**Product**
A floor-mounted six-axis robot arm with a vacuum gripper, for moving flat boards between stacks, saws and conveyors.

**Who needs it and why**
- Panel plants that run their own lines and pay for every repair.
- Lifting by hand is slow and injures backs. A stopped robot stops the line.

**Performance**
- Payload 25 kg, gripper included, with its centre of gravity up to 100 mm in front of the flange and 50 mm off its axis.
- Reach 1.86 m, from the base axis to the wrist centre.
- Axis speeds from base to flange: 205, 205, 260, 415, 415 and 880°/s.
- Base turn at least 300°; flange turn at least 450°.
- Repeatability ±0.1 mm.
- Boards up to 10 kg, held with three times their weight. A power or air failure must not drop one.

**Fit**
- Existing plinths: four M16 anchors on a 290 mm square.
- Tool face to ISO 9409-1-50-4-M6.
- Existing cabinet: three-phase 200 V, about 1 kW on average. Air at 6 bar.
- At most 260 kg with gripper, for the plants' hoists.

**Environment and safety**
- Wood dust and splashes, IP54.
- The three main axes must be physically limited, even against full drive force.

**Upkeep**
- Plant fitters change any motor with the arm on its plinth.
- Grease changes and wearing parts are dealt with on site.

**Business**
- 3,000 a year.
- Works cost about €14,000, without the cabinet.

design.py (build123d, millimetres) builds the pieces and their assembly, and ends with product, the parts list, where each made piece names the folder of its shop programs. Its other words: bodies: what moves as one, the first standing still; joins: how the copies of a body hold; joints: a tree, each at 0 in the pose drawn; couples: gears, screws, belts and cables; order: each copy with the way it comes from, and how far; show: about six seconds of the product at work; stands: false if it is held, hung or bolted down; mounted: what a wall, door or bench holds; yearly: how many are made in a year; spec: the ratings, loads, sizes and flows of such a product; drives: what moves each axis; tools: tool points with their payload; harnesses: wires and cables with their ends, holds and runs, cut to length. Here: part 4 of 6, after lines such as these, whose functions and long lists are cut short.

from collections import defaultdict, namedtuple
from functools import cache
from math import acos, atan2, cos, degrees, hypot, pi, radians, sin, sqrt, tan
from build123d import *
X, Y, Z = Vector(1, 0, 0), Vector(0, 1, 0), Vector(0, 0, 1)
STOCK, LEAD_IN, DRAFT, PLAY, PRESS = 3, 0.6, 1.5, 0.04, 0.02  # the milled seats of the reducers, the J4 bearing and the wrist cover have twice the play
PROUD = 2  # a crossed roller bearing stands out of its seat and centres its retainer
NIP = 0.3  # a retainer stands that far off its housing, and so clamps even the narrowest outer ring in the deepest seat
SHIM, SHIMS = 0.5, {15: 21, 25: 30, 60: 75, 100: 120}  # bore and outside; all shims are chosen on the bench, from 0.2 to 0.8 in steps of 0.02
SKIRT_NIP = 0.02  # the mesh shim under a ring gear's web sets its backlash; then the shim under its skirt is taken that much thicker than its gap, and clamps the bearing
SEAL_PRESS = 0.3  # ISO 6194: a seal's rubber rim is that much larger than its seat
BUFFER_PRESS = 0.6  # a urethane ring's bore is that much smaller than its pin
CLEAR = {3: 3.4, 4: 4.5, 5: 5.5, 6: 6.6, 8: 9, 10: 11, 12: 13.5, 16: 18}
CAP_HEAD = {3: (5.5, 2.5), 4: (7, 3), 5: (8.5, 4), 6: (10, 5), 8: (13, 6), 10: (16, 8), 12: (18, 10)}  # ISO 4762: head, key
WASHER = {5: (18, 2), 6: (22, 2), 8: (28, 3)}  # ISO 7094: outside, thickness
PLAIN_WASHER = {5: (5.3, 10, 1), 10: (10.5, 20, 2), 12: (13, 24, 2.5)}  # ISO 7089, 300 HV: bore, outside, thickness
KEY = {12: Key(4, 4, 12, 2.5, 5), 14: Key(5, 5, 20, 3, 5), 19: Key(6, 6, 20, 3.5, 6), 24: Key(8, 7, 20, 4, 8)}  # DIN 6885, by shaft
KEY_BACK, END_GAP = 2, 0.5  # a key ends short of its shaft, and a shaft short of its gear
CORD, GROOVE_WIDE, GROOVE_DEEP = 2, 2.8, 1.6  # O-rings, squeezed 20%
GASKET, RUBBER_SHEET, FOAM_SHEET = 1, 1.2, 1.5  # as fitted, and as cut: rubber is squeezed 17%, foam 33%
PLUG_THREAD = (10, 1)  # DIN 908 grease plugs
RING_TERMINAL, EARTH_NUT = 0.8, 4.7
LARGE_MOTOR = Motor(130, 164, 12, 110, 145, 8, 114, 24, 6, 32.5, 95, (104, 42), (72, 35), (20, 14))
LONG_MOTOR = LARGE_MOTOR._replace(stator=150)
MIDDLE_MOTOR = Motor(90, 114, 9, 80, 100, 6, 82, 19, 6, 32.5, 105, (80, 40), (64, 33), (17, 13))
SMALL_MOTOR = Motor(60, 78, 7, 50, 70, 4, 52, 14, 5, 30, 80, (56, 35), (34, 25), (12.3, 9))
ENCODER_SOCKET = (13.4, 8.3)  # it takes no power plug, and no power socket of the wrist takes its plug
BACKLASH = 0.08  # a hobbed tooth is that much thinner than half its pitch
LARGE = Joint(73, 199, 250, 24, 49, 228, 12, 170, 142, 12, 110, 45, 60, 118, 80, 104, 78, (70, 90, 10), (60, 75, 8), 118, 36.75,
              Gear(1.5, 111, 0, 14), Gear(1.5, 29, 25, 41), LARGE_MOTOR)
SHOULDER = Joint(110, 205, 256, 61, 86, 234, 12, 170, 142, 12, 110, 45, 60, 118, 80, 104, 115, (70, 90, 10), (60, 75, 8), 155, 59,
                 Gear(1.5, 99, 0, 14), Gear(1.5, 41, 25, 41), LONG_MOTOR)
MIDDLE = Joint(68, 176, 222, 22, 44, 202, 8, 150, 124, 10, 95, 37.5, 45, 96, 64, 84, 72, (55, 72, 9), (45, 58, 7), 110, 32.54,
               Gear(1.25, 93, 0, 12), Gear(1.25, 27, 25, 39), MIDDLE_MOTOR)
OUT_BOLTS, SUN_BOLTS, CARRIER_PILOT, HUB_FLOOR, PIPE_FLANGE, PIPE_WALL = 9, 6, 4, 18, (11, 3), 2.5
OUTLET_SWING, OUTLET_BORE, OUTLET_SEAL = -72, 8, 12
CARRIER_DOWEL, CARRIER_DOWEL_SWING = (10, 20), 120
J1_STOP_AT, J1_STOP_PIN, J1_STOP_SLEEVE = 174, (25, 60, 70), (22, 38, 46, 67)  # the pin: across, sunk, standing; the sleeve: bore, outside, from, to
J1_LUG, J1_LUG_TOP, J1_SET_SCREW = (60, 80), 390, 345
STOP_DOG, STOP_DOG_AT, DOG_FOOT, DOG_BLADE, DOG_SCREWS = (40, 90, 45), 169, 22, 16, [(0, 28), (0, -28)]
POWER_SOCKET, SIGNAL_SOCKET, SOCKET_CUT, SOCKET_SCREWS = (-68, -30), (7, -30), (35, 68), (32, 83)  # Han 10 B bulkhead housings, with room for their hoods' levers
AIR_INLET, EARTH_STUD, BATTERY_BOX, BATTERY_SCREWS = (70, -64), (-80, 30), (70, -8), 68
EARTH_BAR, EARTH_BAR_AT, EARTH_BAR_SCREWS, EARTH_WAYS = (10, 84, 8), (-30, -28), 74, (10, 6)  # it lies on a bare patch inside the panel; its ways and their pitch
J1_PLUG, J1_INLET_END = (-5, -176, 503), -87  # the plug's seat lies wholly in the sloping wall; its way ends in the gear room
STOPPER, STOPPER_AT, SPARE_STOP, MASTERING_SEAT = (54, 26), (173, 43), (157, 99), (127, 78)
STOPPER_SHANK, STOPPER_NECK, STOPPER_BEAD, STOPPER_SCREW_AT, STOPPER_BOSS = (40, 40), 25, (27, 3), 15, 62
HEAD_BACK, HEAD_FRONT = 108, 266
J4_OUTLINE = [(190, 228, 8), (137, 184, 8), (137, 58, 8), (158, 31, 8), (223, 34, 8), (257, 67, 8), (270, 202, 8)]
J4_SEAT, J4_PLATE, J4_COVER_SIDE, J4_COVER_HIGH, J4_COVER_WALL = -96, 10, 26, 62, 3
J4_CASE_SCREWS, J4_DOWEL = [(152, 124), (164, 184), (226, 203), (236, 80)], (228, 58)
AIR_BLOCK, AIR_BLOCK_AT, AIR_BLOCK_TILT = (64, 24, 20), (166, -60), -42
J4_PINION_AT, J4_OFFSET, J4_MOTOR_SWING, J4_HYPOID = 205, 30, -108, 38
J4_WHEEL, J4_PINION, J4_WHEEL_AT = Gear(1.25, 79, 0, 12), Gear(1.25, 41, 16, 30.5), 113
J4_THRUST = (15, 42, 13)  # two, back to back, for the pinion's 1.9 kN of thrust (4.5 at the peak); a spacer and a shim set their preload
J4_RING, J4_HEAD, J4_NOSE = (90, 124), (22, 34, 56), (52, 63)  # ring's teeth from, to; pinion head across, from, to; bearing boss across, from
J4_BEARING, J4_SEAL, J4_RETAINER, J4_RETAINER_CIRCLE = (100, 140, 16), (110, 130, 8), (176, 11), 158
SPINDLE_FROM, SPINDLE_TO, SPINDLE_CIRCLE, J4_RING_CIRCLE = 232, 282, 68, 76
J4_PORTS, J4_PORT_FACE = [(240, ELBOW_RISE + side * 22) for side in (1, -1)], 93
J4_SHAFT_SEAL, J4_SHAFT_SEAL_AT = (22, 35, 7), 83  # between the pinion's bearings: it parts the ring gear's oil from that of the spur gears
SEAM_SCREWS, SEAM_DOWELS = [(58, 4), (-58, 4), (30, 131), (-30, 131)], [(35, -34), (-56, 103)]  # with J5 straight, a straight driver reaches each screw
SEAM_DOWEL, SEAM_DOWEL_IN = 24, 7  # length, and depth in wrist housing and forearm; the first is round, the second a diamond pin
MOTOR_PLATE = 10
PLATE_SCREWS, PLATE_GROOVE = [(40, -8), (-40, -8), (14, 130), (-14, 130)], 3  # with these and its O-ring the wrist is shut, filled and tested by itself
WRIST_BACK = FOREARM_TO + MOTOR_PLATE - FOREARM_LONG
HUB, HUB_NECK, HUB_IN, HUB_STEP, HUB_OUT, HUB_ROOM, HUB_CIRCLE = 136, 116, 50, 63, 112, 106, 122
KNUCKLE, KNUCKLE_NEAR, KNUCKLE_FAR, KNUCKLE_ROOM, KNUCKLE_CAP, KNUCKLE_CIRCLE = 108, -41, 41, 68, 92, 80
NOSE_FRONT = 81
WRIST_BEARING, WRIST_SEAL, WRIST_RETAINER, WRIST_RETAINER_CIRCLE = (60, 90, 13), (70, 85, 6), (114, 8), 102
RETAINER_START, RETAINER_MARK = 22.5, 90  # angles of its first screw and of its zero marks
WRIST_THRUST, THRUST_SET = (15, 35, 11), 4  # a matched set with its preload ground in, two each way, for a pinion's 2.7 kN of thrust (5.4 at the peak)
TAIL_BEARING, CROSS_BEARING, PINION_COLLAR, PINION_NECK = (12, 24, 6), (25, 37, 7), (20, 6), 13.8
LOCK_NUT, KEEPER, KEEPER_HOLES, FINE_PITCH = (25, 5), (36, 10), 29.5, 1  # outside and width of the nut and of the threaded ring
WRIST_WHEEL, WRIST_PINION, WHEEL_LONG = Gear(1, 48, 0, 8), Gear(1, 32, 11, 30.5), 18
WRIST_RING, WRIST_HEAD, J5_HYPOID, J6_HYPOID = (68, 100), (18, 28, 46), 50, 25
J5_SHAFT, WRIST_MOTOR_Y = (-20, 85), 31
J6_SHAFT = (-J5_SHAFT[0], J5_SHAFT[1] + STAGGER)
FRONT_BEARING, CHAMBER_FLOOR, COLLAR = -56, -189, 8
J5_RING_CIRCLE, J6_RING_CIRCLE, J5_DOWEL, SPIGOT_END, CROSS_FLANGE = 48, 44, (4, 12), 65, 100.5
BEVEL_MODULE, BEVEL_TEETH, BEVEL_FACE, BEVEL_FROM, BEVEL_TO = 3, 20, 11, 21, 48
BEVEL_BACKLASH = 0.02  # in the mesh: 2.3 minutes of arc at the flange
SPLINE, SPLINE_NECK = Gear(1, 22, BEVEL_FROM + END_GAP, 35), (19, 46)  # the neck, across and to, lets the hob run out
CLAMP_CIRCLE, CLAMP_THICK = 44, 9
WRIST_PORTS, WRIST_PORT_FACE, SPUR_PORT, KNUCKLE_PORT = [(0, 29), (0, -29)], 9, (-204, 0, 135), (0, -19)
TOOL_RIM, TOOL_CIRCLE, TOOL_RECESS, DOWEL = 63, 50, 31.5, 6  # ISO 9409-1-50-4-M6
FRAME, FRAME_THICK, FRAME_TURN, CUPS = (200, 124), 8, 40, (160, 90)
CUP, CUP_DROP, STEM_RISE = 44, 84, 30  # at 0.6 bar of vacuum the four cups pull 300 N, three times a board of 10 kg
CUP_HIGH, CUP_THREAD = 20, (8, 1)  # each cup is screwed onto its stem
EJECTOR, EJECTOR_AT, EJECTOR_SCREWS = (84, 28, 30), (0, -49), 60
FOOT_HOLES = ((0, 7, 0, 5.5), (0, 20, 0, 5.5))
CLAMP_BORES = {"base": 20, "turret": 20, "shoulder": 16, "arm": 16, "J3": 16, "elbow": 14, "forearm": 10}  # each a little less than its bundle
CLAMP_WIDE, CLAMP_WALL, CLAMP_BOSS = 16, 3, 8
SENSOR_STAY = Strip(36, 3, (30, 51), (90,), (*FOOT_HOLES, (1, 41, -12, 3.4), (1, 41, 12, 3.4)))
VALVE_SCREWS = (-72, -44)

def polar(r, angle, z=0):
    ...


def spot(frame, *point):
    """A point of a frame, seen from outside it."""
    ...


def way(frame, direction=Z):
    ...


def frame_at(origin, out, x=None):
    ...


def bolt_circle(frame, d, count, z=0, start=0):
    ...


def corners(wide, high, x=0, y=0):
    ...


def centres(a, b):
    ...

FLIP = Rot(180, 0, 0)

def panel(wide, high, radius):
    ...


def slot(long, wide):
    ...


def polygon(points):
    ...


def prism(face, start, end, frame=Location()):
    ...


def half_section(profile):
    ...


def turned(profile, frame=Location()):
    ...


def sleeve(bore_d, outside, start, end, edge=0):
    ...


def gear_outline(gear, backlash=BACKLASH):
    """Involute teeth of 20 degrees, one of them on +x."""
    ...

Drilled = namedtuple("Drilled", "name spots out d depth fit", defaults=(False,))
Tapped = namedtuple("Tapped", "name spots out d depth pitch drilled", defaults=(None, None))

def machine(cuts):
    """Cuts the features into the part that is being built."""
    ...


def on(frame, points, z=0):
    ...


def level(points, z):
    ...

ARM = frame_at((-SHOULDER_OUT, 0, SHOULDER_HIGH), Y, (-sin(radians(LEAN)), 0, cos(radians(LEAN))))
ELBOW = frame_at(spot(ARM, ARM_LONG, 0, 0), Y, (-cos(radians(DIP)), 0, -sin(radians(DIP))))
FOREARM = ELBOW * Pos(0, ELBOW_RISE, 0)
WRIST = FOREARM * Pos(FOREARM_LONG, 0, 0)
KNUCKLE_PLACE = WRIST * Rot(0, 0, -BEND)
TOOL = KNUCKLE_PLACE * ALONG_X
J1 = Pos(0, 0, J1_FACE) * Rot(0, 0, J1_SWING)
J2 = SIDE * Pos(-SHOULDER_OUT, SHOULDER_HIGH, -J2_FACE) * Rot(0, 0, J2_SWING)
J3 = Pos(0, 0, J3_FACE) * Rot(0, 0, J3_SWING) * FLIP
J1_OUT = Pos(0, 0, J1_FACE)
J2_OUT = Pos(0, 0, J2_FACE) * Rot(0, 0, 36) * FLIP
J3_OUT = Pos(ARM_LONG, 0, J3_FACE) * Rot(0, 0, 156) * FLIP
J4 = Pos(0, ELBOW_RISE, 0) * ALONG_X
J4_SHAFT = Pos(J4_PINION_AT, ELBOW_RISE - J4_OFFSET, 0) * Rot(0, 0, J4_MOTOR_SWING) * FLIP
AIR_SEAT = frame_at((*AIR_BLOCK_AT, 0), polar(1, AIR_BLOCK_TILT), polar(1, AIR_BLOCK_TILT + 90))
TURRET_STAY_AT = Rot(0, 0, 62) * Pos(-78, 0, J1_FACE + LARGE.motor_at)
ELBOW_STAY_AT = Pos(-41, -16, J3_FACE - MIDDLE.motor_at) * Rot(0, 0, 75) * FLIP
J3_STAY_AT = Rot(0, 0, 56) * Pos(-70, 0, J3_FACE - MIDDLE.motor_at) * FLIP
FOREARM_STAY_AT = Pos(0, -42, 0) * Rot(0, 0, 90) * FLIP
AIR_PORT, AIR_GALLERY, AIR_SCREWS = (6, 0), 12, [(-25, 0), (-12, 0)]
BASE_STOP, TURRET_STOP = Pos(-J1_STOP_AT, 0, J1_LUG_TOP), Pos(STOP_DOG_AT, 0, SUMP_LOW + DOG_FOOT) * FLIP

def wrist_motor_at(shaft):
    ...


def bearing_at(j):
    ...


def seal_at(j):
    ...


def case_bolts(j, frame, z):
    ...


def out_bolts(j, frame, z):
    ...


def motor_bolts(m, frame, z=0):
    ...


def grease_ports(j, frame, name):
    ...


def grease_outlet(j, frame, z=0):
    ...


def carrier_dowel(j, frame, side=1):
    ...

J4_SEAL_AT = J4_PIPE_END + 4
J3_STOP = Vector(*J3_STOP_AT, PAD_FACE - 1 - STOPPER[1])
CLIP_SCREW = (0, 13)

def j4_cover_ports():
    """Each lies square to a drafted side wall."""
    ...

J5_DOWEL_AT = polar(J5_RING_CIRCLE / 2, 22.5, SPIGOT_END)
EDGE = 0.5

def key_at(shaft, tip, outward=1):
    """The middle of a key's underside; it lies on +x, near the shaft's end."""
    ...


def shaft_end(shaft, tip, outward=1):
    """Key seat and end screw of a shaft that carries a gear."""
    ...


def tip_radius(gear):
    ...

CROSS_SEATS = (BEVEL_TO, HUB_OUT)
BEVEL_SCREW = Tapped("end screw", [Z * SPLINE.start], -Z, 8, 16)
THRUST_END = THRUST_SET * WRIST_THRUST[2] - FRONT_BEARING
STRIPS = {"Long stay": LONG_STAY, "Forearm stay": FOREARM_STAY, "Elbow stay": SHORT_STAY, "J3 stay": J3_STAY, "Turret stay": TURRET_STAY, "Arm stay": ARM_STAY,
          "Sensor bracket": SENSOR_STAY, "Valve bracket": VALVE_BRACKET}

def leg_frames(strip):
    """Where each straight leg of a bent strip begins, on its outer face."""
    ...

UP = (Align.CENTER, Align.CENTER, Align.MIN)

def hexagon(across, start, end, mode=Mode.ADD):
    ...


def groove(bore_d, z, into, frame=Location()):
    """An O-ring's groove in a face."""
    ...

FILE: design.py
def make_grease_plug():
    with BuildPart() as plug:
        revolve(half_section([(0, -8), (PLUG_THREAD[0] / 2, -8, EDGE), (PLUG_THREAD[0] / 2, 0), (7, 0), (7, 3, EDGE), (0, 3)]), Axis.Z)
        hexagon(5, -2, 3, Mode.SUBTRACT)
    return plug.part


def make_lip_seal(size):
    r, rim, wide = size[0] / 2, (size[1] + SEAL_PRESS) / 2, size[2]
    return turned([(r, 1), (r + 2, 1), (r + 3, wide - 2), (rim - 2, wide - 2), (rim - 2, 0), (rim, 0, EDGE), (rim, wide, EDGE), (r + 1, wide), (r, 2.5)])


def make_end_cap(d, wide):
    rim = (d + SEAL_PRESS) / 2
    return turned([(0, 0), (rim, 0, EDGE), (rim, wide, EDGE), (rim - 2, wide), (rim - 2, 2), (0, 2)])


def raceway(size, share):
    return size[0] + share * (size[1] - size[0])


def ball_track(r, wide):
    return [(r, 0.25 * wide), (r - 0.1 * wide, 0.5 * wide), (r, 0.75 * wide)]


def make_inner_ring(size, share=0.32):
    r, wide = raceway(size, share) / 2, size[2]
    return turned([(size[0] / 2, 0, 0.3), (r, 0), *ball_track(r, wide), (r, wide), (size[0] / 2, wide, 0.3)])


def make_outer_ring(size, share=0.32):
    """The outer ring, with the rolling elements and shields."""
    r, shield, wide = raceway(size, share) / 2 + 0.03, raceway(size, 0.6) / 2, size[2]
    return turned([(r, 0.3), (shield, 0.3), (shield, 0), (size[1] / 2, 0, 0.3), (size[1] / 2, wide, 0.3), (shield, wide), (shield, wide - 0.3), (r, wide - 0.3), *ball_track(r, wide)[::-1]])


def make_stator(m):
    flat = m.circle - CAP_HEAD[m.screw][0] - 2
    with BuildPart() as stator:
        with BuildSketch():
            Rectangle(m.square, m.square)
            Circle(m.corner / 2, mode=Mode.INTERSECT)
            with PolarLocations(m.circle / 2, 4, 45):
                Circle(CLEAR[m.screw] / 2, mode=Mode.SUBTRACT)
        extrude(amount=-m.flange)
        with BuildSketch():
            Rectangle(m.square, m.square)
            Rectangle(flat, flat, rotation=45, mode=Mode.INTERSECT)
        extrude(amount=-m.stator)
        revolve(half_section([(0, 0), (m.pilot / 2, 0), (m.pilot / 2, 3, EDGE), (0, 3)]), Axis.Z)
        Hole(m.shaft / 2 + 2.05)
        add(turned(sleeve(0, m.square / 2 + 1.5, 8 - m.stator, -m.flange - 4)), mode=Mode.SUBTRACT)
        groove(m.seal, 0, -1)
    return stator.part


def make_rotor(m):
    r, core, tail = m.shaft / 2, m.square / 4, -m.stator - m.brake[1] - 8
    with BuildPart() as rotor:
        revolve(half_section([(0, tail), (r, tail), (r, -m.stator), (r + 2, -m.stator), (r + 2, 8.1 - m.stator), (core, 8.1 - m.stator), (core, -m.flange - 4.1),
                              (r + 2, -m.flange - 4.1), (r + 2, m.shoulder), (r, m.shoulder), (r, m.tip, EDGE), (0, m.tip)]), Axis.Z)
        machine(shaft_end(m.shaft, m.tip))
    return rotor.part


def power_mouth(m):
    """The socket of a motor's power and brake lead: at the side, or on the small motor at the back."""
    if m is SMALL_MOTOR:
        return frame_at((m.brake[0] / 2 - 5.5, 0, -m.stator - m.brake[1] - m.encoder[1]), -Z, Y)
    return frame_at((m.brake[0] / 2 + 12, 0, -m.stator - m.brake[1] / 2), X, Y)


def encoder_mouth(m):
    if m is SMALL_MOTOR:
        return frame_at((-4, 0, -m.stator - m.brake[1] - m.encoder[1] - 4), -Z, Y)
    return frame_at((m.encoder[0] / 2 + 8, 0, -m.stator - m.brake[1] - m.encoder[1] / 2 + 3), X, Y)


def add_socket(mouth, size, deep):
    with Locations(mouth * FLIP):
        Box(*size, deep, align=UP)
        Box(size[0] - 2, size[1] - 1.6, 9, align=UP, mode=Mode.SUBTRACT)


def make_brake(m):
    with BuildPart() as brake:
        revolve(half_section(sleeve(m.shaft + 5, m.brake[0], -m.stator - m.brake[1], -m.stator, 1)), Axis.Z)
        add_socket(power_mouth(m), m.socket, 27)
    return brake.part


def make_encoder(m):
    face, r = -m.stator - m.brake[1], m.shaft / 2 + 1
    with BuildPart() as encoder:
        revolve(half_section([(0, face - m.encoder[1]), (m.encoder[0] / 2, face - m.encoder[1], m.encoder[0] / 12), (m.encoder[0] / 2, face), (r, face), (r, face - 10), (0, face - 10)]), Axis.Z)
        add_socket(encoder_mouth(m), ENCODER_SOCKET, 12)
    return encoder.part


def make_reducer_case(j):
    r, body = j.carrier / 2, j.body / 2 - PLAY
    with BuildPart() as case:
        revolve(half_section([(r, 6), (body, 6, 1), (body, j.flange_from), (j.flange / 2, j.flange_from, 1), (j.flange / 2, j.flange_to, 1), (body, j.flange_to),
                              (body, j.long, 1), (r, j.long), (r, j.long - 12), (r + 4, j.long - 12), (r + 4, 20), (r, 20)]), Axis.Z)
        with Locations(*case_bolts(j, Location(), 0)):
            Hole(CLEAR[10] / 2)
        groove(j.body + 4, j.flange_to, -1)
    return case.part


def carrier_threads(j):
    return Tapped("output bolts", out_bolts(j, Location(), 0), -Z, j.out_screw, 22)


def sun_threads(j):
    return Tapped("sun screws", bolt_circle(Location(), j.sun_circle, SUN_BOLTS, j.wheel_at), Z, 5, 12)


def make_reducer_carrier(j):
    r, way_r, seat, recess = j.carrier / 2 - PLAY, j.pipe / 2 + 6.05, (j.pipe + PIPE_FLANGE[0]) / 2 + 0.05, j.sun / 2 + 1
    with BuildPart() as carrier:
        revolve(half_section([(seat, 0), (r, 0, 1), (r, 20.05), (r + 4, 20.05), (r + 4, j.long - 12.05), (r, j.long - 12.05), (r, j.long), (recess, j.long), (recess, j.wheel_at - 13),
                              (way_r, j.wheel_at - 13), (way_r, 35.9), (j.pipe / 2 + 0.1, 35.9), (j.pipe / 2 + 0.1, PIPE_FLANGE[1]), (seat, PIPE_FLANGE[1])]), Axis.Z)
        Cylinder(j.pipe / 2 + GROOVE_DEEP, PIPE_FLANGE[1] + GROOVE_WIDE, align=UP, mode=Mode.SUBTRACT)
        outlet = grease_outlet(j, Location())
        machine([carrier_threads(j), carrier_dowel(j, Location(), -1), Drilled("grease way", [outlet], -Z, OUTLET_BORE, j.long)])
        groove(j.out_seal, 0, 1)
        groove(OUTLET_SEAL, 0, 1, Pos(outlet))
    return carrier.part


def make_reducer_sun(j):
    r = j.pipe / 2 + 1
    with BuildPart() as sun:
        revolve(half_section([(r, 36), (r + 5, 36), (r + 5, j.wheel_at - 12), (j.sun / 2, j.wheel_at - 12), (j.sun / 2, j.wheel_at), (j.sun_pilot / 2, j.wheel_at),
                              (j.sun_pilot / 2, j.wheel_at + 2.5, EDGE), (r, j.wheel_at + 2.5)]), Axis.Z)
        machine([sun_threads(j)])
    return sun.part


J4_SHAFT_TIP = J4_WHEEL_AT + WHEEL_LONG - END_GAP
WRIST_SHAFT_TIP = COLLAR + WHEEL_LONG - CHAMBER_FLOOR - END_GAP
J4_RING_WEB, J5_RING_WEB, J6_RING_WEB = 8, 6, 5
J4_THREAD, WRIST_THREAD = ((z - 1, z + LOCK_NUT[1] + 1.5) for z in (J4_PLATE - J4_SEAT, THRUST_END))
TAIL_AT = -CHAMBER_FLOOR - TAIL_BEARING[2]


def make_hypoid_pinion(head, bearing, thread, step, tip):
    """A lock nut draws the thrust bearings against the collar; the wheel's screw clamps only what lies behind the step."""
    (d, start, end), shoulder, collar = head, bearing - SHIM, bearing - SHIM - PINION_COLLAR[1]
    seat, tail, neck = WRIST_THRUST[0] / 2, (TAIL_BEARING[0] + PRESS / 2) / 2, PINION_NECK / 2
    with BuildPart() as pinion:
        revolve(half_section([(0, start), (d / 2 - 2, start, EDGE), (d / 2, end), (PINION_COLLAR[0] / 2, collar), (PINION_COLLAR[0] / 2, shoulder), (seat, shoulder),
                              (seat, thread[1], EDGE), (neck, thread[1]), (neck, step), (tail, step), (tail, tip, EDGE), (0, tip)]), Axis.Z)
        machine(shaft_end(TAIL_BEARING[0], tip))
    return pinion.part


def make_ring_gear(profile, circle, count, screw, *cuts):
    with BuildPart() as ring:
        revolve(half_section(profile), Axis.Z)
        with PolarLocations(circle / 2, count):
            Cylinder(CLEAR[screw] / 2, 600, mode=Mode.SUBTRACT)
        machine(cuts)
    return ring.part


def make_j4_ring():
    face, back, end, seat = J4_PINION_AT + J4_HEAD[0] / 2 + 0.5, SPINDLE_FROM - SHIM, HEAD_FRONT - J4_BEARING[2] - SHIM + SKIRT_NIP, J4_BEARING[0] / 2
    web = back - J4_RING_WEB
    return make_ring_gear([(28, web), (J4_RING[0] / 2, web), (J4_RING[0] / 2, face), (J4_RING[1] / 2, face), (J4_RING[1] / 2, back), (seat + 5, back + 4),
                           (seat + 5, end), (seat, end, EDGE), (seat, back), (28, back)], J4_RING_CIRCLE, 8, 6)


def make_j5_ring():
    face, back, seat, (inner, outer) = J5_SHAFT[1] - WRIST_HEAD[0] / 2 - 0.5, SPIGOT_END + SHIM, WRIST_BEARING[0] / 2, (d / 2 for d in WRIST_RING)
    web, end = back + J5_RING_WEB, HUB_STEP + SHIM - SKIRT_NIP
    r, dowel = CROSS_BEARING[1] / 2 + 0.5, Drilled("dowel", [J5_DOWEL_AT + Z * (SHIM + J5_RING_WEB)], Z, J5_DOWEL[0], J5_RING_WEB + 1)
    return make_ring_gear([(r, back), (seat, back), (seat, end, 0.3), (seat + 5, end), (seat + 5, SPIGOT_END + 2), (outer, SPIGOT_END + 2),
                           (outer, face), (inner, face), (inner, web), (r, web)], J5_RING_CIRCLE, 8, 5, dowel)


def make_j6_ring():
    face, back, r, (inner, outer) = J6_SHAFT[1] + WRIST_HEAD[0] / 2 + 0.5, CROSS_FLANGE + SHIM, CROSS_BEARING[0] / 2 + 2, (d / 2 for d in WRIST_RING)
    web = back + J6_RING_WEB
    return make_ring_gear([(r, back, EDGE), (inner, back), (inner, face), (outer, face), (outer, web + 2), (inner, web + 2), (inner - 4, web), (r, web)], J6_RING_CIRCLE, 6, 5)


def make_bevel_gear():
    """One of a pair of mitre gears, with its cone's apex at the origin."""
    m, slant, r, seat, hub = BEVEL_MODULE, sqrt(0.5), tip_radius(SPLINE) - 1.6 * SPLINE.module, CROSS_BEARING[0] / 2, SHIMS[CROSS_BEARING[0]] / 2
    cone = m * BEVEL_TEETH / 2 / slant
    base, small = cone * cos(radians(20)), 1 - BEVEL_FACE / cone
    back = lambda high, size=1: ((cone + high) * slant * size, (cone - high) * slant * size)
    roll = lambda rho: tan(acos(base / rho)) - acos(base / rho)
    half_gap = lambda high: degrees(((pi * m + BEVEL_BACKLASH) / 2) / (2 * cone) - roll(cone) + roll(max(cone + high, base))) / slant
    highs = [m * h for h in (-1.25, -0.8, -0.4, 0, 0.4, 0.8, 1.2)]
    rays = [polar(back(h)[0], 180 / BEVEL_TEETH + side * half_gap(h), back(h)[1]) for side in (1, -1) for h in highs[::side]]
    middle = polar(slant, 180 / BEVEL_TEETH, slant)
    with BuildPart() as gear:
        revolve(half_section([(r, BEVEL_FROM), (hub + 1, BEVEL_FROM), (hub + 2.5, 25), back(-1.7 * m, small), back(m, small), back(m), back(-1.65 * m),
                              (hub, back(-1.65 * m)[1]), (hub, BEVEL_TO - SHIM, EDGE), (seat, BEVEL_TO - SHIM, 0.3), (seat, SPLINE.end + 3), (r, SPLINE.end + 1)]), Axis.Z)
        gap = loft([polygon([ray * (along / ray.dot(middle)) for ray in rays]) for along in (0.66 * cone, 1.1 * cone)], ruled=True, mode=Mode.PRIVATE)
        with PolarLocations(0, BEVEL_TEETH):
            add(gap, mode=Mode.SUBTRACT)
        extrude(gear_outline(SPLINE, BACKLASH + PRESS), BEVEL_TO, dir=Z, mode=Mode.SUBTRACT)
    return gear.part


def make_stopper():
    r, high, neck, bead = STOPPER[0] / 2, STOPPER[1], (STOPPER_NECK - BUFFER_PRESS) / 2, (STOPPER_BEAD[0] - BUFFER_PRESS) / 2
    return turned([(neck, 0, 1.5), (r, 0), (r, high, 3), (bead, high), (bead, high - STOPPER_BEAD[1]), (neck, high - STOPPER_BEAD[1])])


def make_socket_housing():
    with BuildPart() as housing:
        extrude(panel(43, 93, 4), 4)
        extrude(panel(43, 73, 5), 29)
        with Locations(*level(corners(43, 30), 20)):
            Cylinder(3, 5, rotation=(0, 90, 0))
        extrude(panel(34, 64, 2), 30, mode=Mode.SUBTRACT)
        with Locations(*corners(*SOCKET_SCREWS)):
            Hole(CLEAR[4] / 2)
    return housing.part


def make_socket_insert():
    with BuildPart() as insert:
        extrude(Pos(0, 0, -10) * panel(34, 64, 2), 28)
        with Locations((0, 0, 18)), GridLocations(5, 7, 6, 7):
            Box(1.6, 1.6, 8, align=UP)
    return insert.part


def make_earth_bar():
    with BuildPart() as bar:
        Box(*EARTH_BAR, align=UP)
        with GridLocations(0, EARTH_BAR_SCREWS, 1, 2):
            Hole(CLEAR[4] / 2)
        with Locations((0, 0, EARTH_BAR[2])), GridLocations(0, EARTH_WAYS[1], 1, EARTH_WAYS[0]):
            Hole(1.5, 6)
    return bar.part


CELL, BOX_HIGH = (17, 45), 20


def make_battery_box():
    with BuildPart() as box:
        extrude(Rot(0, 0, 90) * slot(BATTERY_SCREWS + 12, 12), 4)
        extrude(panel(2 * CELL[0] + 6, CELL[1] + 6, 3), BOX_HIGH)
        Cylinder(5, 16)
        with Locations((0, 0, BOX_HIGH - CELL[0])):
            Box(2 * CELL[0] + 0.2, CELL[1], BOX_HIGH, align=UP, mode=Mode.SUBTRACT)
        with GridLocations(0, BATTERY_SCREWS, 1, 2):
            Hole(CLEAR[4] / 2)
    return box.part


def make_battery_lid():
    with BuildPart() as lid:
        extrude(panel(2 * CELL[0] + 10, CELL[1] + 10, 5), 12)
        fillet(lid.edges().group_by(Axis.Z)[-1], 2)
        extrude(panel(2 * CELL[0] + 6, CELL[1] + 6, 3), 9, mode=Mode.SUBTRACT)
    return lid.part


FITTING, BULKHEAD, ELBOW_HIGH = 16, (14, 22), 14


def add_nozzle(frame, d, long):
    """The push-in end of an air fitting for a hose of that diameter."""
    add(turned([(0, 0), (d / 2 + 2.5, 0), (d / 2 + 2.5, long - 3), (d / 2 + 1.5, long - 3), (d / 2 + 1.5, long), (d / 2, long), (d / 2, long - 4), (0, long - 4)], frame))


def swivel(bend):
    return Pos(0, 0, ELBOW_HIGH) * Rot(0, bend, 0)


def make_fitting(hose, bend=0, thread=(PLUG_THREAD[0], 6)):
    outlet = swivel(bend) if bend else Location()
    with BuildPart() as fitting:
        revolve(half_section([(0, -thread[1]), (thread[0] / 2, -thread[1], EDGE), (thread[0] / 2, 0), (0, 0)]), Axis.Z)
        hexagon(thread[0] + 4, 0, 5)
        if bend:
            Cylinder(hose / 2 + 2, ELBOW_HIGH + 5, align=UP)
        add_nozzle(outlet, hose, FITTING)
        with Locations((0, 0, -thread[1])):
            Cylinder(2.5, thread[1] + ELBOW_HIGH + 2, align=UP, mode=Mode.SUBTRACT)
        with Locations(outlet):
            Cylinder(2, FITTING, align=UP, mode=Mode.SUBTRACT)
    return fitting.part


def make_round_socket():
    with BuildPart() as socket:
        revolve(half_section([(0, -14), (6, -14, EDGE), (6, 0), (4.5, 0), (4.5, 9), (3, 9), (3, 2), (0, 2)]), Axis.Z)
        hexagon(15, 0, 2)
    return socket.part


CLIP_HIGH, SUPPLY_HOSE, TOOL_HOSE, CUP_HOSE = 12, 12, 8, 4
WRIST_HOSE, WRIST_CLIP_BORE = 6, 10  # thin enough to wind round the gripper's post over all of J6's range; the clip grips it with its lead and braid
ARM_HOSE = 6  # thin enough to twist through J1 to J3; it loses 0.1 bar at the ejector's 60 l/min


def make_hose_clip(bore_d):
    with BuildPart() as clip:
        extrude(Pos(0, 4.5) * panel(30, 29, 4), 2 * CLIP_HIGH - 2)
        fillet(clip.edges().group_by(Axis.Z)[-1], 3)
        with Locations((0, 0, CLIP_HIGH)):
            Cylinder(bore_d / 2, 40, rotation=(0, 90, 0), mode=Mode.SUBTRACT)
        with Locations(CLIP_SCREW):
            Hole(CLEAR[5] / 2)
    return clip.part


CLAMP_THREAD = Tapped("screw", [Vector()], -Z, 5, 7.3)


def make_cable_clamp(bore_d):
    """A hinged ring with a rubber lining, on a threaded boss."""
    with BuildPart() as clamp:
        extrude(panel(CLAMP_WIDE, 12, 2), CLAMP_BOSS + 2)
        with Locations((0, 0, CLAMP_BOSS + bore_d / 2)):
            Cylinder(bore_d / 2 + CLAMP_WALL, CLAMP_WIDE, rotation=(0, 90, 0))
            Cylinder(bore_d / 2, CLAMP_WIDE, rotation=(0, 90, 0), mode=Mode.SUBTRACT)
        Cylinder(CLAMP_THREAD.d / 2, CLAMP_THREAD.depth, align=UP, mode=Mode.SUBTRACT)
    return clamp.part


VALVE_HIGH = 22
VALVE_INLET, VALVE_OUTLET, COIL_LEAD = frame_at((20, 4, 11), X), frame_at((-6, -4, VALVE_HIGH - 4), (0.6, 0, 0.8)), frame_at((-14, -6, VALVE_HIGH + 30), X)

def make_valve():
    with BuildPart() as valve:
        extrude(Pos(-30, 0) * panel(100, 32, 2), VALVE_HIGH)
        extrude(Pos(-112, 0) * panel(66, 40, 5), 34)
        chamfer(valve.edges().group_by(Axis.Z)[-1], 4)
        add(turned(sleeve(9, 20, 18, 25, 1), frame_at((-116, 0, 16), Y)))
        add_nozzle(VALVE_INLET, SUPPLY_HOSE, FITTING)
        add_nozzle(VALVE_OUTLET, TOOL_HOSE, FITTING)
        with Locations(*((x, 0) for x in VALVE_SCREWS)):
            Hole(CLEAR[4] / 2)
    return valve.part


def make_valve_coil():
    return prism(Pos(-25, 0) * panel(22, 24, 3), VALVE_HIGH, VALVE_HIGH + 38)


def cup_port(x, y):
    """Where the hose of the cup at x, y leaves the ejector."""
    side, high = x / abs(x), STEM_RISE - 8
    if y < 0:
        return frame_at((side * EJECTOR[0] / 2, 0, high), X * side)
    return frame_at((side * (EJECTOR[0] / 2 - 6), EJECTOR[1] / 2, high), Y)


EJECTOR_INLET = frame_at((6, 0, EJECTOR[2] - 4), (0.2, -0.6, 0.8))
EJECTOR_LEAD, EJECTOR_SOCKET = frame_at((19, -6, EJECTOR[2]), Z, X), frame_at((-12, -EJECTOR[1] / 2, 7), -Y, X)


def make_ejector():
    with BuildPart() as ejector:
        extrude(panel(*EJECTOR[:2], 1), EJECTOR[2])
        for x, y in corners(*CUPS):
            add_nozzle(cup_port(x, y), CUP_HOSE, 6)
        add_nozzle(EJECTOR_INLET, WRIST_HOSE, FITTING)
        add_socket(EJECTOR_SOCKET, (12.4, 6.6), 10)
        with GridLocations(EJECTOR_SCREWS, 0, 2, 1):
            Hole(CLEAR[4] / 2)
    return ejector.part


STEM_PORT, STEM_THREAD = frame_at((0, 0, STEM_RISE - 8), X), (12, -34)


def make_cup_stem():
    neck, r = CUP_HIGH - CUP_DROP, CUP_THREAD[0] / 2
    with BuildPart() as stem:
        revolve(half_section([(1.5, neck - 8), (r, neck - 8, EDGE), (r, neck), (7, neck), (7, neck + 6), (5, neck + 6), (5, STEM_THREAD[1]), (6, STEM_THREAD[1]),
                              (6, STEM_THREAD[0]), (5, STEM_THREAD[0]), (5, STEM_RISE, 1), (0, STEM_RISE), (0, STEM_RISE - 6), (1.5, STEM_RISE - 6)]), Axis.Z)
        with Locations(STEM_PORT):
            Cylinder(CUP_HOSE / 2, 8, align=UP, mode=Mode.SUBTRACT)
    return stem.part


NIPPLE_ROOT = [(6, 14), (6, 11), (11, 11), (11, 9), (CUP_THREAD[0] / 2, 9)]  # the rubber is vulcanised round this collar


def make_suction_cup():
    return turned([(CUP / 2 - 2, 0), (CUP / 2, 0), (CUP / 2, 1), (14, 7), (13, 14, 1.5), *NIPPLE_ROOT, (CUP_THREAD[0] / 2, 7), (11, 5)])


def make_cup_nipple():
    with BuildPart() as nipple:
        revolve(half_section([*NIPPLE_ROOT, (CUP_THREAD[0] / 2, NIPPLE_ROOT[0][1])]), Axis.Z)
        hexagon(13, NIPPLE_ROOT[0][1], CUP_HIGH)
        Hole(CUP_THREAD[0] / 2)
    return nipple.part


SENSOR = (20, 32, 11)


def sensor_threads():
    return Tapped("screws", level([(0, hole[2]) for hole in SENSOR_STAY.holes[2:]], 0), -Z, 3, 8)


def make_sensor():
    with BuildPart() as sensor:
        extrude(panel(*SENSOR[:2], 2), SENSOR[2])
        machine([sensor_threads()])
    return sensor.part


# ======== Assembly: each copy's place, body and step
# Lock nuts, bearing keepers and screws get thread locker, which also seals the through holes of the gear rooms; the screws of the earth leads and of the plastic covers go in dry
# Seal sleeve, J4 spacer, J4 gear case and both ends of the forearm are clamped metal to metal on anaerobic flange sealant
# The pinion and cross shaft bearings are open: the wrist's oil runs through them from one plug to the next; J4 has two rooms, each with two plugs

PLACES, BODIES, JOINS, JOINTS, COUPLES, MOTORS, CLAMPS = defaultdict(list), defaultdict(list, base=[]), [], [], [], {}, {}


def xyz(v):
    return [round(c, 4) for c in v]


def fit(piece, body, *places):
    """Places copies of a piece on a body, and gives their names."""
    names = [f"{piece}-{len(PLACES[piece]) + k + 1}" for k in range(len(places))]
    PLACES[piece] += places
    BODIES[body] += names
    return names


def put(names, source=None, travel=60):
    return {"put": names, "from": xyz(source), "travel": travel} if source else {"put": names}


def lay(piece, body, place, side=1, travel=60):
    """One copy that comes along its own axis."""
    return put(fit(piece, body, place), way(place) * side, travel)


def led(step, *moves):
    """The same step with a way in that is not straight."""
    return {"put": step["put"], "path": [xyz(move) for move in moves]}


def group(name, steps, source, travel):
    return [{"group": name, "steps": steps}, put([f"@{name}"], source, travel)]


def join(step, other, how):
    JOINS.extend([name, other, how] for name in step["put"])
    return step


def screws(size, long, body, spots, out, head="Cap"):
    return put(fit(f"{head} screw M{size}x{long}", body, *(frame_at(p, out) for p in spots)), out, long + 2)


def o_ring(bore_d, body, frame, z, into):
    return lay(f"O-ring {bore_d}", body, frame * Pos(0, 0, z + into * GROOVE_DEEP / 2), -into)


def shaft_ring(bore_d, body, frame, z):
    """An O-ring round a pipe or pilot, in a step that begins at z."""
    return lay(f"O-ring {bore_d}", body, frame * Pos(0, 0, z + GROOVE_WIDE / 2), -1)


def retainer_ring(size, body, frame):
    """The O-ring under a bearing's retainer."""
    return o_ring(size[1] + 1, body, frame, NIP - PROUD, -1)


def shim(bore_d, body, frame, side=-1, travel=60):
    """A shim that lies under the frame."""
    return lay(f"Shim {bore_d}", body, frame * Pos(0, 0, -SHIM), side, travel)


def plugs(body, spots, out, travel=15):
    return put(fit("Grease plug", body, *(frame_at(p, out) for p in spots)), out, travel)


def dowel(size, body, at, out, into, pilot):
    """A diamond dowel that is pressed half way into a face, with its relief toward the axis of the pilot."""
    radial = out.cross(at - spot(pilot)).cross(out)
    return join(lay("Dowel {}x{}".format(*size), body, frame_at(at - out * (size[1] / 2), out, radial), 1, size[1]), last(into), "press")


def earth_screw(body, frame):
    return screws(5, 10, body, [spot(frame, 0, 0, RING_TERMINAL)], way(frame), "Button")


def bearing(name, inner, outer, place, side=1, travel=60, pressed_on=None):
    rings = fit(f"{name} inner ring", inner, place) + fit(f"{name} outer ring", outer, place)
    if pressed_on:
        JOINS.append([rings[0], last(pressed_on), "press"])
    return put(rings, way(place) * side, travel)


def covered(cover, gasket, body, frame, thick, points, size, long, head="Button", travel=40):
    """A gasket, its cover and their screws."""
    return [lay(gasket, body, frame, 1, travel), lay(cover, body, frame * Pos(0, 0, GASKET), 1, travel),
            screws(size, long, body, on(frame, [tuple(p) for p in points], GASKET + thick), way(frame), head)]


def stay_screws(piece, body, frame):
    return screws(5, 12 if STRIPS[piece].thick > 3 else 10, body, on(frame, [hole[1:3] for hole in FOOT_HOLES], STRIPS[piece].thick), way(frame))


def stay(piece, body, frame):
    return [lay(piece, body, frame, 1, 20), stay_screws(piece, body, frame)]


def cable_clamp(name, piece, body, side, turn=0):
    """A clamp at the end of the stay that was placed last: on its inner (1) or outer face, and screwed from the other."""
    strip, size = STRIPS[piece], CLAMP_BORES[name]
    hole = PLACES[piece][-1] * leg_frames(strip)[-1] * Pos(strip.holes[-1][1], 0, 0)
    seat = (hole * Pos(0, 0, strip.thick) if side > 0 else hole * FLIP) * Rot(0, 0, turn)
    step = lay(f"Cable clamp {size}", body, seat, 1, 10)
    CLAMPS[name] = {"by": step["put"][0], "at": xyz(spot(seat, 0, 0, CLAMP_BOSS + size / 2)), "along": xyz(way(seat, X))}
    return [step, screws(5, 10, body, [spot(seat, 0, 0, -strip.thick)], way(seat, -Z), "Button")]


def clamp_stay(name, piece, body, frame, side, *moves, turn=0):
    """A stay that goes in with its clamp on; the moves lead out from its place, in its own frame."""
    steps = [put(fit(piece, body, frame)), *cable_clamp(name, piece, body, side, turn)]
    unit, step = group(f"{name} clamp", steps, way(frame), 20)
    return [unit, led(step, *(way(frame, move) for move in moves)), stay_screws(piece, body, frame)]


def hinge(name, carrier, moves, frame, limits=None):
    JOINTS.append({"name": name, "type": "hinge", "on": carrier, "moves": moves, "at": xyz(frame.position), "axis": xyz(way(frame)), **({"range": limits} if limits else {})})


def couple(follows, drive, ratio, follower, driver, **more):
    COUPLES.append({"follows": follows, "drive": drive, "ratio": ratio, "between": [follower, driver], **more})


def last(piece):
    return f"{piece}-{len(PLACES[piece])}"


def keyed(gear, place, body, frame, shaft, tip, locked_in):
    """Key, gear, washer and end screw on a shaft that points along the frame's z."""
    key, out, seat = KEY[shaft], way(frame), tip + END_GAP
    screw = screws(key.screw, max(2 * key.screw, 12), body, [spot(frame, 0, 0, seat + WASHER[key.screw][1])], out, "Button")
    return [lay(f"Key {key.wide}x{key.long}", body, frame * key_at(shaft, tip), 1, key.high + 1), put(fit(gear, body, place), out, 40),
            lay(f"Washer M{key.screw}", body, frame * Pos(0, 0, seat), 1, 12), join(screw, last(locked_in), "glue")]


def splined(body, frame, shaft):
    """A bevel gear, pressed onto its spline, with its washer and end screw."""
    d, face = BEVEL_SCREW.d, frame * Pos(0, 0, BEVEL_FROM) * FLIP
    return [join(lay("Bevel gear", body, frame, -1, 40), last(shaft), "press"), lay(f"Washer M{d}", body, face, 1, 12), screws(d, 16, body, [spot(face, 0, 0, WASHER[d][1])], way(face), "Button")]


def motor(axis, name, m, body, frame, turn, pinion, wheel, ratio):
    """A servo motor with its seal; then the steps that fit its pinion. The case is turned against the rotor's frame."""
    rotor, case = f"{axis} rotor", frame * Rot(0, 0, turn)
    parts = [*fit(f"{name} stator", body, case), *fit(f"{name} rotor", rotor, frame), *fit(f"{name} brake", body, case), *fit(f"{name} encoder", body, case)]
    MOTORS[axis] = (m, case, *parts)
    steps = [put(parts), o_ring(m.seal, body, case, 0, -1)], keyed(pinion, frame, rotor, frame, m.shaft, m.tip, f"{name} rotor")
    hinge(rotor, body, rotor, frame)
    wheel_axis = next(Vector(*joint["axis"]) for joint in JOINTS if joint["name"] == f"{axis} input")
    couple(rotor, f"{axis} input", -ratio * round(wheel_axis.dot(way(frame))), last(pinion), wheel)
    return steps


def lined_pipe(j, body, frame):
    size = {LARGE: "Large", SHOULDER: "Shoulder", MIDDLE: "Small"}[j]
    return [lay(f"{size} {piece}", body, frame, -1, j.motor_at + 20) for piece in ("guide pipe", "pipe liner")]


def motor_screws(axis, body, long):
    m, case = MOTORS[axis][:2]
    return screws(m.screw, long, body, motor_bolts(m, case, -m.flange), way(case, -Z))


def main_drive(axis, j, frame, carrier, housing, body, link, motor_name, m, turn, sense):
    """Seal, bearing, reducer with centre gear, guide pipe and motor of J1, J2 or J3."""
    size, out, shaft = {LARGE: "Large", SHOULDER: "Shoulder", MIDDLE: "Elbow"}[j], way(frame, -Z), f"{axis} input"
    reducer = [*fit(f"{size} reducer case", body, frame), *fit(f"{size} reducer carrier", link, carrier), *fit(f"{size} reducer sun", shaft, frame)]
    hinge(shaft, body, shaft, frame * Pos(0, 0, bearing_at(j)))
    couple(shaft, axis, sense * j.ratio, reducer[2], reducer[1], unit=True)
    wheel = [put(fit(f"{size} centre gear", shaft, frame * Pos(0, 0, j.wheel_at))),
             bearing("Elbow gear bearing" if j is MIDDLE else "Large gear bearing", shaft, body, frame * Pos(0, 0, bearing_at(j)), pressed_on=f"{size} centre gear")]
    gearing = [put(reducer), dowel(CARRIER_DOWEL, link, *carrier_dowel(j, carrier).spots, out, f"{size} reducer carrier", carrier), o_ring(j.body + 4, body, frame, j.flange_to, -1),
               *group(f"{axis} centre gear", wheel, -out, 60), screws(5, 16, shaft, bolt_circle(frame, j.sun_circle, SUN_BOLTS, j.wheel_at + j.wheel.end - 5.5), -out)]
    steps = [join(lay(f"Lip seal {j.seal[0]}", body, frame * Pos(0, 0, seal_at(j)), -1, 110), housing, "press"), *group(f"{axis} reducer", gearing, out, 110),
             screws(10, 40, body, case_bolts(j, frame, j.flange_from), out),
             shaft_ring(j.pipe, link, carrier, PIPE_FLANGE[1]), *lined_pipe(j, link, carrier), o_ring(j.out_seal, link, carrier, 0, 1),
             o_ring(OUTLET_SEAL, link, frame_at(grease_outlet(j, carrier), -out), 0, 1)]
    unit, pinion = motor(axis, motor_name, m, body, frame * Pos(centres(j.wheel, j.pinion), 0, j.motor_at) * FLIP, turn,
                         f"{size} pinion", last(f"{size} centre gear"), j.wheel.teeth / j.pinion.teeth)
    return [*steps, *group(f"{axis} motor", unit + pinion, -out, 150), motor_screws(axis, body, 20 if j is MIDDLE else 25),
            plugs(body, grease_ports(j, frame, axis), -out)]


def carrier_bolts(j, frame, body):
    """Hard washers spread the bolts' full preload over the casting."""
    out = way(frame, -Z)
    return [put(fit(f"Plain washer M{j.out_screw}", body, *(frame_at(p, out) for p in out_bolts(j, frame, -HUB_FLOOR))), out, 10),
            screws(j.out_screw, 35, body, out_bolts(j, frame, -HUB_FLOOR - PLAIN_WASHER[j.out_screw][2]), out)]


def base_stop_steps():
    pin = [put(fit("Stop pin", "base", BASE_STOP)), lay("Stop sleeve", "base", BASE_STOP, 1, 30)]
    tip = -J1_STOP_AT - (J1_STOP_PIN[0] - PLAY) / 2
    return [*group("J1 stop", pin, Z, 70), screws(8, 16, "base", [Vector(tip - 16, 0, J1_SET_SCREW)], -X, "Set")]


def stopper(axis, body, frame):
    pin = [put(fit("Stopper pin", body, frame)), lay("Stopper", body, frame, 1, 30)]
    return [*group(f"{axis} stopper", pin, way(frame), 50), screws(8, 70, body, [spot(frame, 0, 0, STOPPER_SCREW_AT)], way(frame))]


def turret_steps():
    return [put(fit("Turret", "turret", Location())),
            *main_drive("J1", LARGE, J1, J1_OUT, "Turret-1", "turret", "base", "J1 motor", LARGE_MOTOR, 90, -1),
            *clamp_stay("turret", "Turret stay", "turret", TURRET_STAY_AT, -1, Z * 20),
            *main_drive("J2", SHOULDER, J2, ARM * J2_OUT, "Turret-1", "turret", "lower arm", "J2 motor", LONG_MOTOR, 180, -1),
            plugs("turret", [J1_PLUG], -Y, 25), lay("Stop dog", "turret", TURRET_STOP), screws(10, 35, "turret", on(TURRET_STOP, DOG_SCREWS, DOG_FOOT - 10.5), -Z)]


def spindle_steps():
    axis = ELBOW * J4
    at = lambda x: axis * Pos(0, 0, x)
    cap = [put(fit("J4 retainer", "elbow", at(HEAD_FRONT))), join(lay("Lip seal 110", "elbow", at(HEAD_FRONT + J4_RETAINER[1] - J4_SEAL[2])), "J4 retainer-1", "press")]
    unit = [put(fit("J4 spindle", "forearm", at(SPINDLE_FROM))), *group("J4 retainer", cap, way(axis, -Z), 60),
            bearing("J4 bearing", "forearm", "elbow", at(HEAD_FRONT - J4_BEARING[2]), -1), shim(J4_BEARING[0], "forearm", at(HEAD_FRONT - J4_BEARING[2])),
            lay("J4 mesh shim", "forearm", at(SPINDLE_FROM - SHIM), -1), lay("J4 ring gear", "forearm", axis, -1),
            screws(6, 20, "forearm", bolt_circle(axis, J4_RING_CIRCLE, 8, SPINDLE_FROM - SHIM - J4_RING_WEB), way(axis, -Z))]
    return [join(lay("Lip seal 45", "elbow", at(J4_SEAL_AT + MIDDLE.seal[2]) * FLIP, -1, 100), "Elbow housing-1", "press"),
            retainer_ring(J4_BEARING, "elbow", at(HEAD_FRONT)), *group("J4 spindle", unit, way(axis), 70),
            screws(6, 16, "elbow", bolt_circle(axis, J4_RETAINER_CIRCLE, 8, HEAD_FRONT + J4_RETAINER[1] - 6.5), way(axis)),
            shaft_ring(MIDDLE.pipe, "forearm", at(SPINDLE_TO) * FLIP, PIPE_FLANGE[1]), *lined_pipe(MIDDLE, "forearm", at(SPINDLE_TO) * FLIP),
            dowel((DOWEL, 16), "forearm", *bolt_circle(axis, SPINDLE_CIRCLE, 1, SPINDLE_TO), way(axis), "J4 spindle", axis)]


def j4_case_steps():
    shaft, outer, body = ELBOW * J4_SHAFT, J4_PLATE - J4_SEAT, "J4 input"
    at, wide = lambda z: shaft * Pos(0, 0, z), J4_THRUST[2]
    hinge(body, "elbow", body, shaft * Pos(0, 0, J4_NOSE[1]))
    couple(body, "J4", J4_HYPOID, "J4 hypoid pinion-1", "J4 ring gear-1", unit=True)
    steps = [put(fit("J4 gear case", "elbow", ELBOW)),
             bearing("J4 thrust bearing", body, "elbow", at(J4_NOSE[1]), -1), shim(J4_THRUST[0], body, at(J4_NOSE[1])), lay("J4 hypoid pinion", body, shaft, -1, 80),
             join(lay("Lip seal 22", "elbow", at(J4_SHAFT_SEAL_AT)), "J4 gear case-1", "press"),
             lay("J4 spacer", body, at(J4_NOSE[1] + wide)), shim(J4_THRUST[0], body, at(outer - wide), 1), bearing("J4 thrust bearing", body, "elbow", at(outer - wide)),
             lay("Lock nut", body, at(outer)), *keyed("J4 wheel", at(J4_WHEEL_AT), body, shaft, TAIL_BEARING[0], J4_SHAFT_TIP, "J4 hypoid pinion")]
    unit, pinion = motor("J4", "Wrist motor", SMALL_MOTOR, "elbow", shaft * Pos(centres(J4_WHEEL, J4_PINION), 0, -J4_SEAT), J4_MOTOR_SWING + 180,
                         "J4 pinion", "J4 wheel-1", J4_WHEEL.teeth / J4_PINION.teeth)
    return [*steps, *group("J4 motor", unit, Y, 60), motor_screws("J4", "elbow", 16), *pinion]


def elbow_steps():
    outer, cover = J4_SEAT - J4_PLATE, ELBOW * Pos(0, 0, J4_SEAT - J4_PLATE - GASKET)
    return [put(fit("Elbow housing", "elbow", ELBOW)),
            *main_drive("J3", MIDDLE, ELBOW * J3, ARM * J3_OUT, "Elbow housing-1", "elbow", "lower arm", "J3 motor", MIDDLE_MOTOR, -90, 1),
            *clamp_stay("elbow", "Elbow stay", "elbow", ELBOW * ELBOW_STAY_AT, -1, Z * 8, X * -15, Z * 150, turn=90),
            *clamp_stay("J3", "J3 stay", "elbow", ELBOW * J3_STAY_AT, -1, Z * 150), *spindle_steps(),
            *stopper("J3", "elbow", ELBOW * Pos(J3_STOP)),
            dowel((DOWEL, 16), "elbow", spot(ELBOW, *J4_DOWEL, J4_SEAT), -Y, "Elbow housing", ELBOW * J4_SHAFT),
            *group("J4 drive", j4_case_steps(), -Y, 160), screws(6, 20, "elbow", on(ELBOW, J4_CASE_SCREWS, outer), -Y),
            lay("J4 gasket", "elbow", cover, -1), lay("J4 cover", "elbow", cover, -1), screws(4, 12, "elbow", on(cover, J4_OUTLINE, -J4_COVER_WALL), -Y, "Button"),
            *(plugs("elbow", [spot(cover, *port.spots)], way(cover, port.out)) for port in j4_cover_ports()),
            plugs("elbow", on(ELBOW, J4_PORTS, J4_PORT_FACE), Y), lay("Block gasket", "elbow", ELBOW * AIR_SEAT),
            *group("air block", [put(fit("Air block", "elbow", BLOCK)), lay("Straight fitting", "elbow", BLOCK_INLET), lay("Angled fitting", "elbow", BLOCK_OUTLET)], way(BLOCK), 40),
            screws(5, 30, "elbow", on(BLOCK, AIR_SCREWS, AIR_BLOCK[2]), way(BLOCK))]


def wrist_retainer(name, body, frame, source, travel):
    ring = put(fit("Wrist retainer", body, frame))
    return group(name, [ring, join(lay("Lip seal 70", body, frame * Pos(0, 0, WRIST_RETAINER[1] - WRIST_SEAL[2])), last("Wrist retainer"), "press")], source, travel)


def wrist_retainer_screws(body, frame):
    return screws(4, 12, body, bolt_circle(frame, WRIST_RETAINER_CIRCLE, 8, WRIST_RETAINER[1] - 4.5, RETAINER_START), way(frame))


def flange_steps():
    nose, back = TOOL * Pos(0, 0, NOSE_FRONT), way(TOOL, -Z)
    flange = [put(fit("Tool flange", "flange", TOOL)), *wrist_retainer("J6 retainer", "knuckle", nose, back, 80),
              bearing("Wrist bearing", "flange", "knuckle", nose * Pos(0, 0, -WRIST_BEARING[2]), -1, 70), lay("Flange collar", "flange", TOOL * Pos(0, 0, BEVEL_TO), -1),
              screws(6, 20, "flange", bolt_circle(nose, CLAMP_CIRCLE, 6, -WRIST_BEARING[2] - CLAMP_THICK), back),
              shim(CROSS_BEARING[0], "flange", TOOL * Pos(0, 0, BEVEL_TO)), *splined("flange", TOOL, "Tool flange")]
    return [retainer_ring(WRIST_BEARING, "knuckle", nose), *group("flange", flange, -back, 80), wrist_retainer_screws("knuckle", nose)]


def wrist_steps():
    hub, cross, back = WRIST * Pos(0, 0, HUB_IN) * FLIP, KNUCKLE_PLACE * Rot(0, 0, 180 / BEVEL_TEETH), way(WRIST, -X)
    first, lid = COLLAR - CHAMBER_FLOOR, WRIST * Pos(0, 0, HUB_OUT)
    shafts = {axis: WRIST * frame_at((0, *at), -X, Vector(0, *wrist_motor_at(at)) - Vector(0, *at)) for axis, at in (("J5", J5_SHAFT), ("J6", J6_SHAFT))}
    near, far = (cross * Pos(0, 0, z) for z in CROSS_SEATS)
    unit = [put(fit("Cross shaft", "cross shaft", cross)), lay("J6 mesh shim", "cross shaft", cross * Pos(0, 0, CROSS_FLANGE)), lay("J6 ring gear", "cross shaft", cross),
            screws(5, 12, "cross shaft", bolt_circle(cross, J6_RING_CIRCLE, 6, CROSS_FLANGE + SHIM + J6_RING_WEB), Y),
            *(bearing("Cross bearing", "cross shaft", "knuckle", near * Pos(0, 0, z), -1) for z in (CROSS_BEARING[2], 0)), shim(CROSS_BEARING[0], "cross shaft", near),
            shim(CROSS_BEARING[0], "cross shaft", far, 1), bearing("Cross bearing", "cross shaft", "forearm", far)]
    steps = [put(fit("Wrist housing", "forearm", WRIST)), bearing("Wrist bearing", "knuckle", "forearm", WRIST * Pos(0, 0, HUB_IN), -1),
             retainer_ring(WRIST_BEARING, "forearm", hub), *wrist_retainer("J5 retainer", "forearm", hub, -Y, 40), wrist_retainer_screws("forearm", hub),
             lay("Seal sleeve", "knuckle", KNUCKLE_PLACE * Pos(0, 0, KNUCKLE_FAR), -1), lay("Knuckle", "knuckle", KNUCKLE_PLACE, -1), shim(WRIST_BEARING[0], "knuckle", KNUCKLE_PLACE * Pos(0, 0, HUB_STEP) * FLIP),
             dowel(J5_DOWEL, "knuckle", spot(KNUCKLE_PLACE, J5_DOWEL_AT), Y, "Knuckle", KNUCKLE_PLACE), lay("J5 mesh shim", "knuckle", KNUCKLE_PLACE * Pos(0, 0, SPIGOT_END)),
             lay("J5 ring gear", "knuckle", KNUCKLE_PLACE), screws(5, 16, "knuckle", bolt_circle(KNUCKLE_PLACE, J5_RING_CIRCLE, 8, SPIGOT_END + SHIM + J5_RING_WEB), Y),
             *group("cross shaft", unit, Y, 100), *splined("cross shaft", cross, "Cross shaft"), *flange_steps()]
    hinge("cross shaft", "knuckle", "cross shaft", cross * Pos(0, 0, CROSS_SEATS[0]))
    couple("cross shaft", "J6", -1, "Bevel gear-1", "Bevel gear-2")
    couple("J5 input", "J5", J5_HYPOID, "J5 hypoid pinion-1", "J5 ring gear-1", unit=True)
    couple("J6 input", "cross shaft", J6_HYPOID, "J6 hypoid pinion-1", "J6 ring gear-1", unit=True)  # it also follows J5
    for axis, shaft in shafts.items():
        body, at = f"{axis} input", lambda z: shaft * Pos(0, 0, z)
        hinge(body, "forearm", body, at(-FRONT_BEARING))
        steps += group(f"{axis} pinion shaft", [put(fit(f"{axis} hypoid pinion", body, shaft)), shim(WRIST_THRUST[0], body, at(-FRONT_BEARING), 1, 170),
                                                *(bearing("Pinion bearing", body, "forearm", at(k * WRIST_THRUST[2] - FRONT_BEARING), 1, 170) for k in range(THRUST_SET)),
                                                lay("Lock nut", body, at(THRUST_END), 1, 130)], back, 200)
        steps += [lay("Bearing spacer", "forearm", at(THRUST_END), 1, 130), lay("Bearing keeper", "forearm", at(-CHAMBER_FLOOR - KEEPER[1])),
                  bearing("Tail bearing", body, "forearm", at(TAIL_AT), pressed_on=f"{axis} hypoid pinion")]
    plate = [put(fit("Motor plate", "forearm", SEAM_PLACE)), lay("Plate O-ring", "forearm", SEAM_PLACE * Pos(0, 0, MOTOR_PLATE - GROOVE_DEEP / 2)),
             *stay("Forearm stay", "forearm", SEAM_PLACE * FOREARM_STAY_AT), *cable_clamp("forearm", "Forearm stay", "forearm", 1)]
    for (axis, shaft), wheel in zip(shafts.items(), (Pos(0, 0, first), Pos(0, 0, first + WHEEL_LONG) * FLIP)):
        body = f"{axis} input"
        steps += [lay("Wheel collar", body, shaft * Pos(0, 0, -CHAMBER_FLOOR)), *keyed("Wrist wheel", shaft * wheel, body, shaft, TAIL_BEARING[0], WRIST_SHAFT_TIP, f"{axis} hypoid pinion")]
        rotor = shaft * Pos(centres(WRIST_WHEEL, WRIST_PINION), 0, MOTOR_PLATE - WRIST_BACK) * FLIP * Rot(0, 0, 180 / WRIST_PINION.teeth)
        turn = degrees(atan2(way(rotor, Y).Y, way(rotor, X).Y))
        unit, pinion = motor(axis, "Wrist motor", SMALL_MOTOR, "forearm", rotor, turn, "Wrist pinion", last("Wrist wheel"), WRIST_WHEEL.teeth / WRIST_PINION.teeth)
        plate += [*group(f"{axis} motor", unit + pinion, back, 60), motor_screws(axis, "forearm", 16)]
    one, other = on(SEAM_PLACE, SEAM_DOWELS, SEAM_DOWEL - SEAM_DOWEL_IN)
    dowels = put(fit("Dowel 6x24", "forearm", frame_at(one, back)) + fit("Diamond dowel 6x24", "forearm", frame_at(other, back, one - other)), back, 30)
    return [*steps, join(dowels, "Wrist housing-1", "press"), *group("wrist motors", plate, back, 50), screws(5, 20, "forearm", on(SEAM_PLACE, PLATE_SCREWS), back),
            shaft_ring(HUB_ROOM, "forearm", lid * FLIP, 0), lay("Wrist cover", "forearm", lid), screws(4, 12, "forearm", bolt_circle(lid, HUB_CIRCLE, 8, 4), Y, "Button"),
            plugs("forearm", [*on(lid, WRIST_PORTS, WRIST_PORT_FACE), spot(WRIST, SPUR_PORT)], Y),
            *covered("Knuckle cap", "Knuckle gasket", "knuckle", KNUCKLE_PLACE * Pos(0, 0, KNUCKLE_NEAR) * FLIP, 4, bolt_circle(Location(), KNUCKLE_CIRCLE, 6, 0, 30), 4, 12),
            plugs("knuckle", on(WRIST_CLIP, [KNUCKLE_PORT]), -Y)]

def seam_screws(points):
    return screws(6, 35, "forearm", on(SEAM_PLACE, points, MOTOR_PLATE + 14), way(FOREARM, X))


def bulkhead(piece, body, face, thick):
    return [lay(piece, body, face), lay("Nut M14", body, face * Pos(0, 0, -thick) * FLIP)]
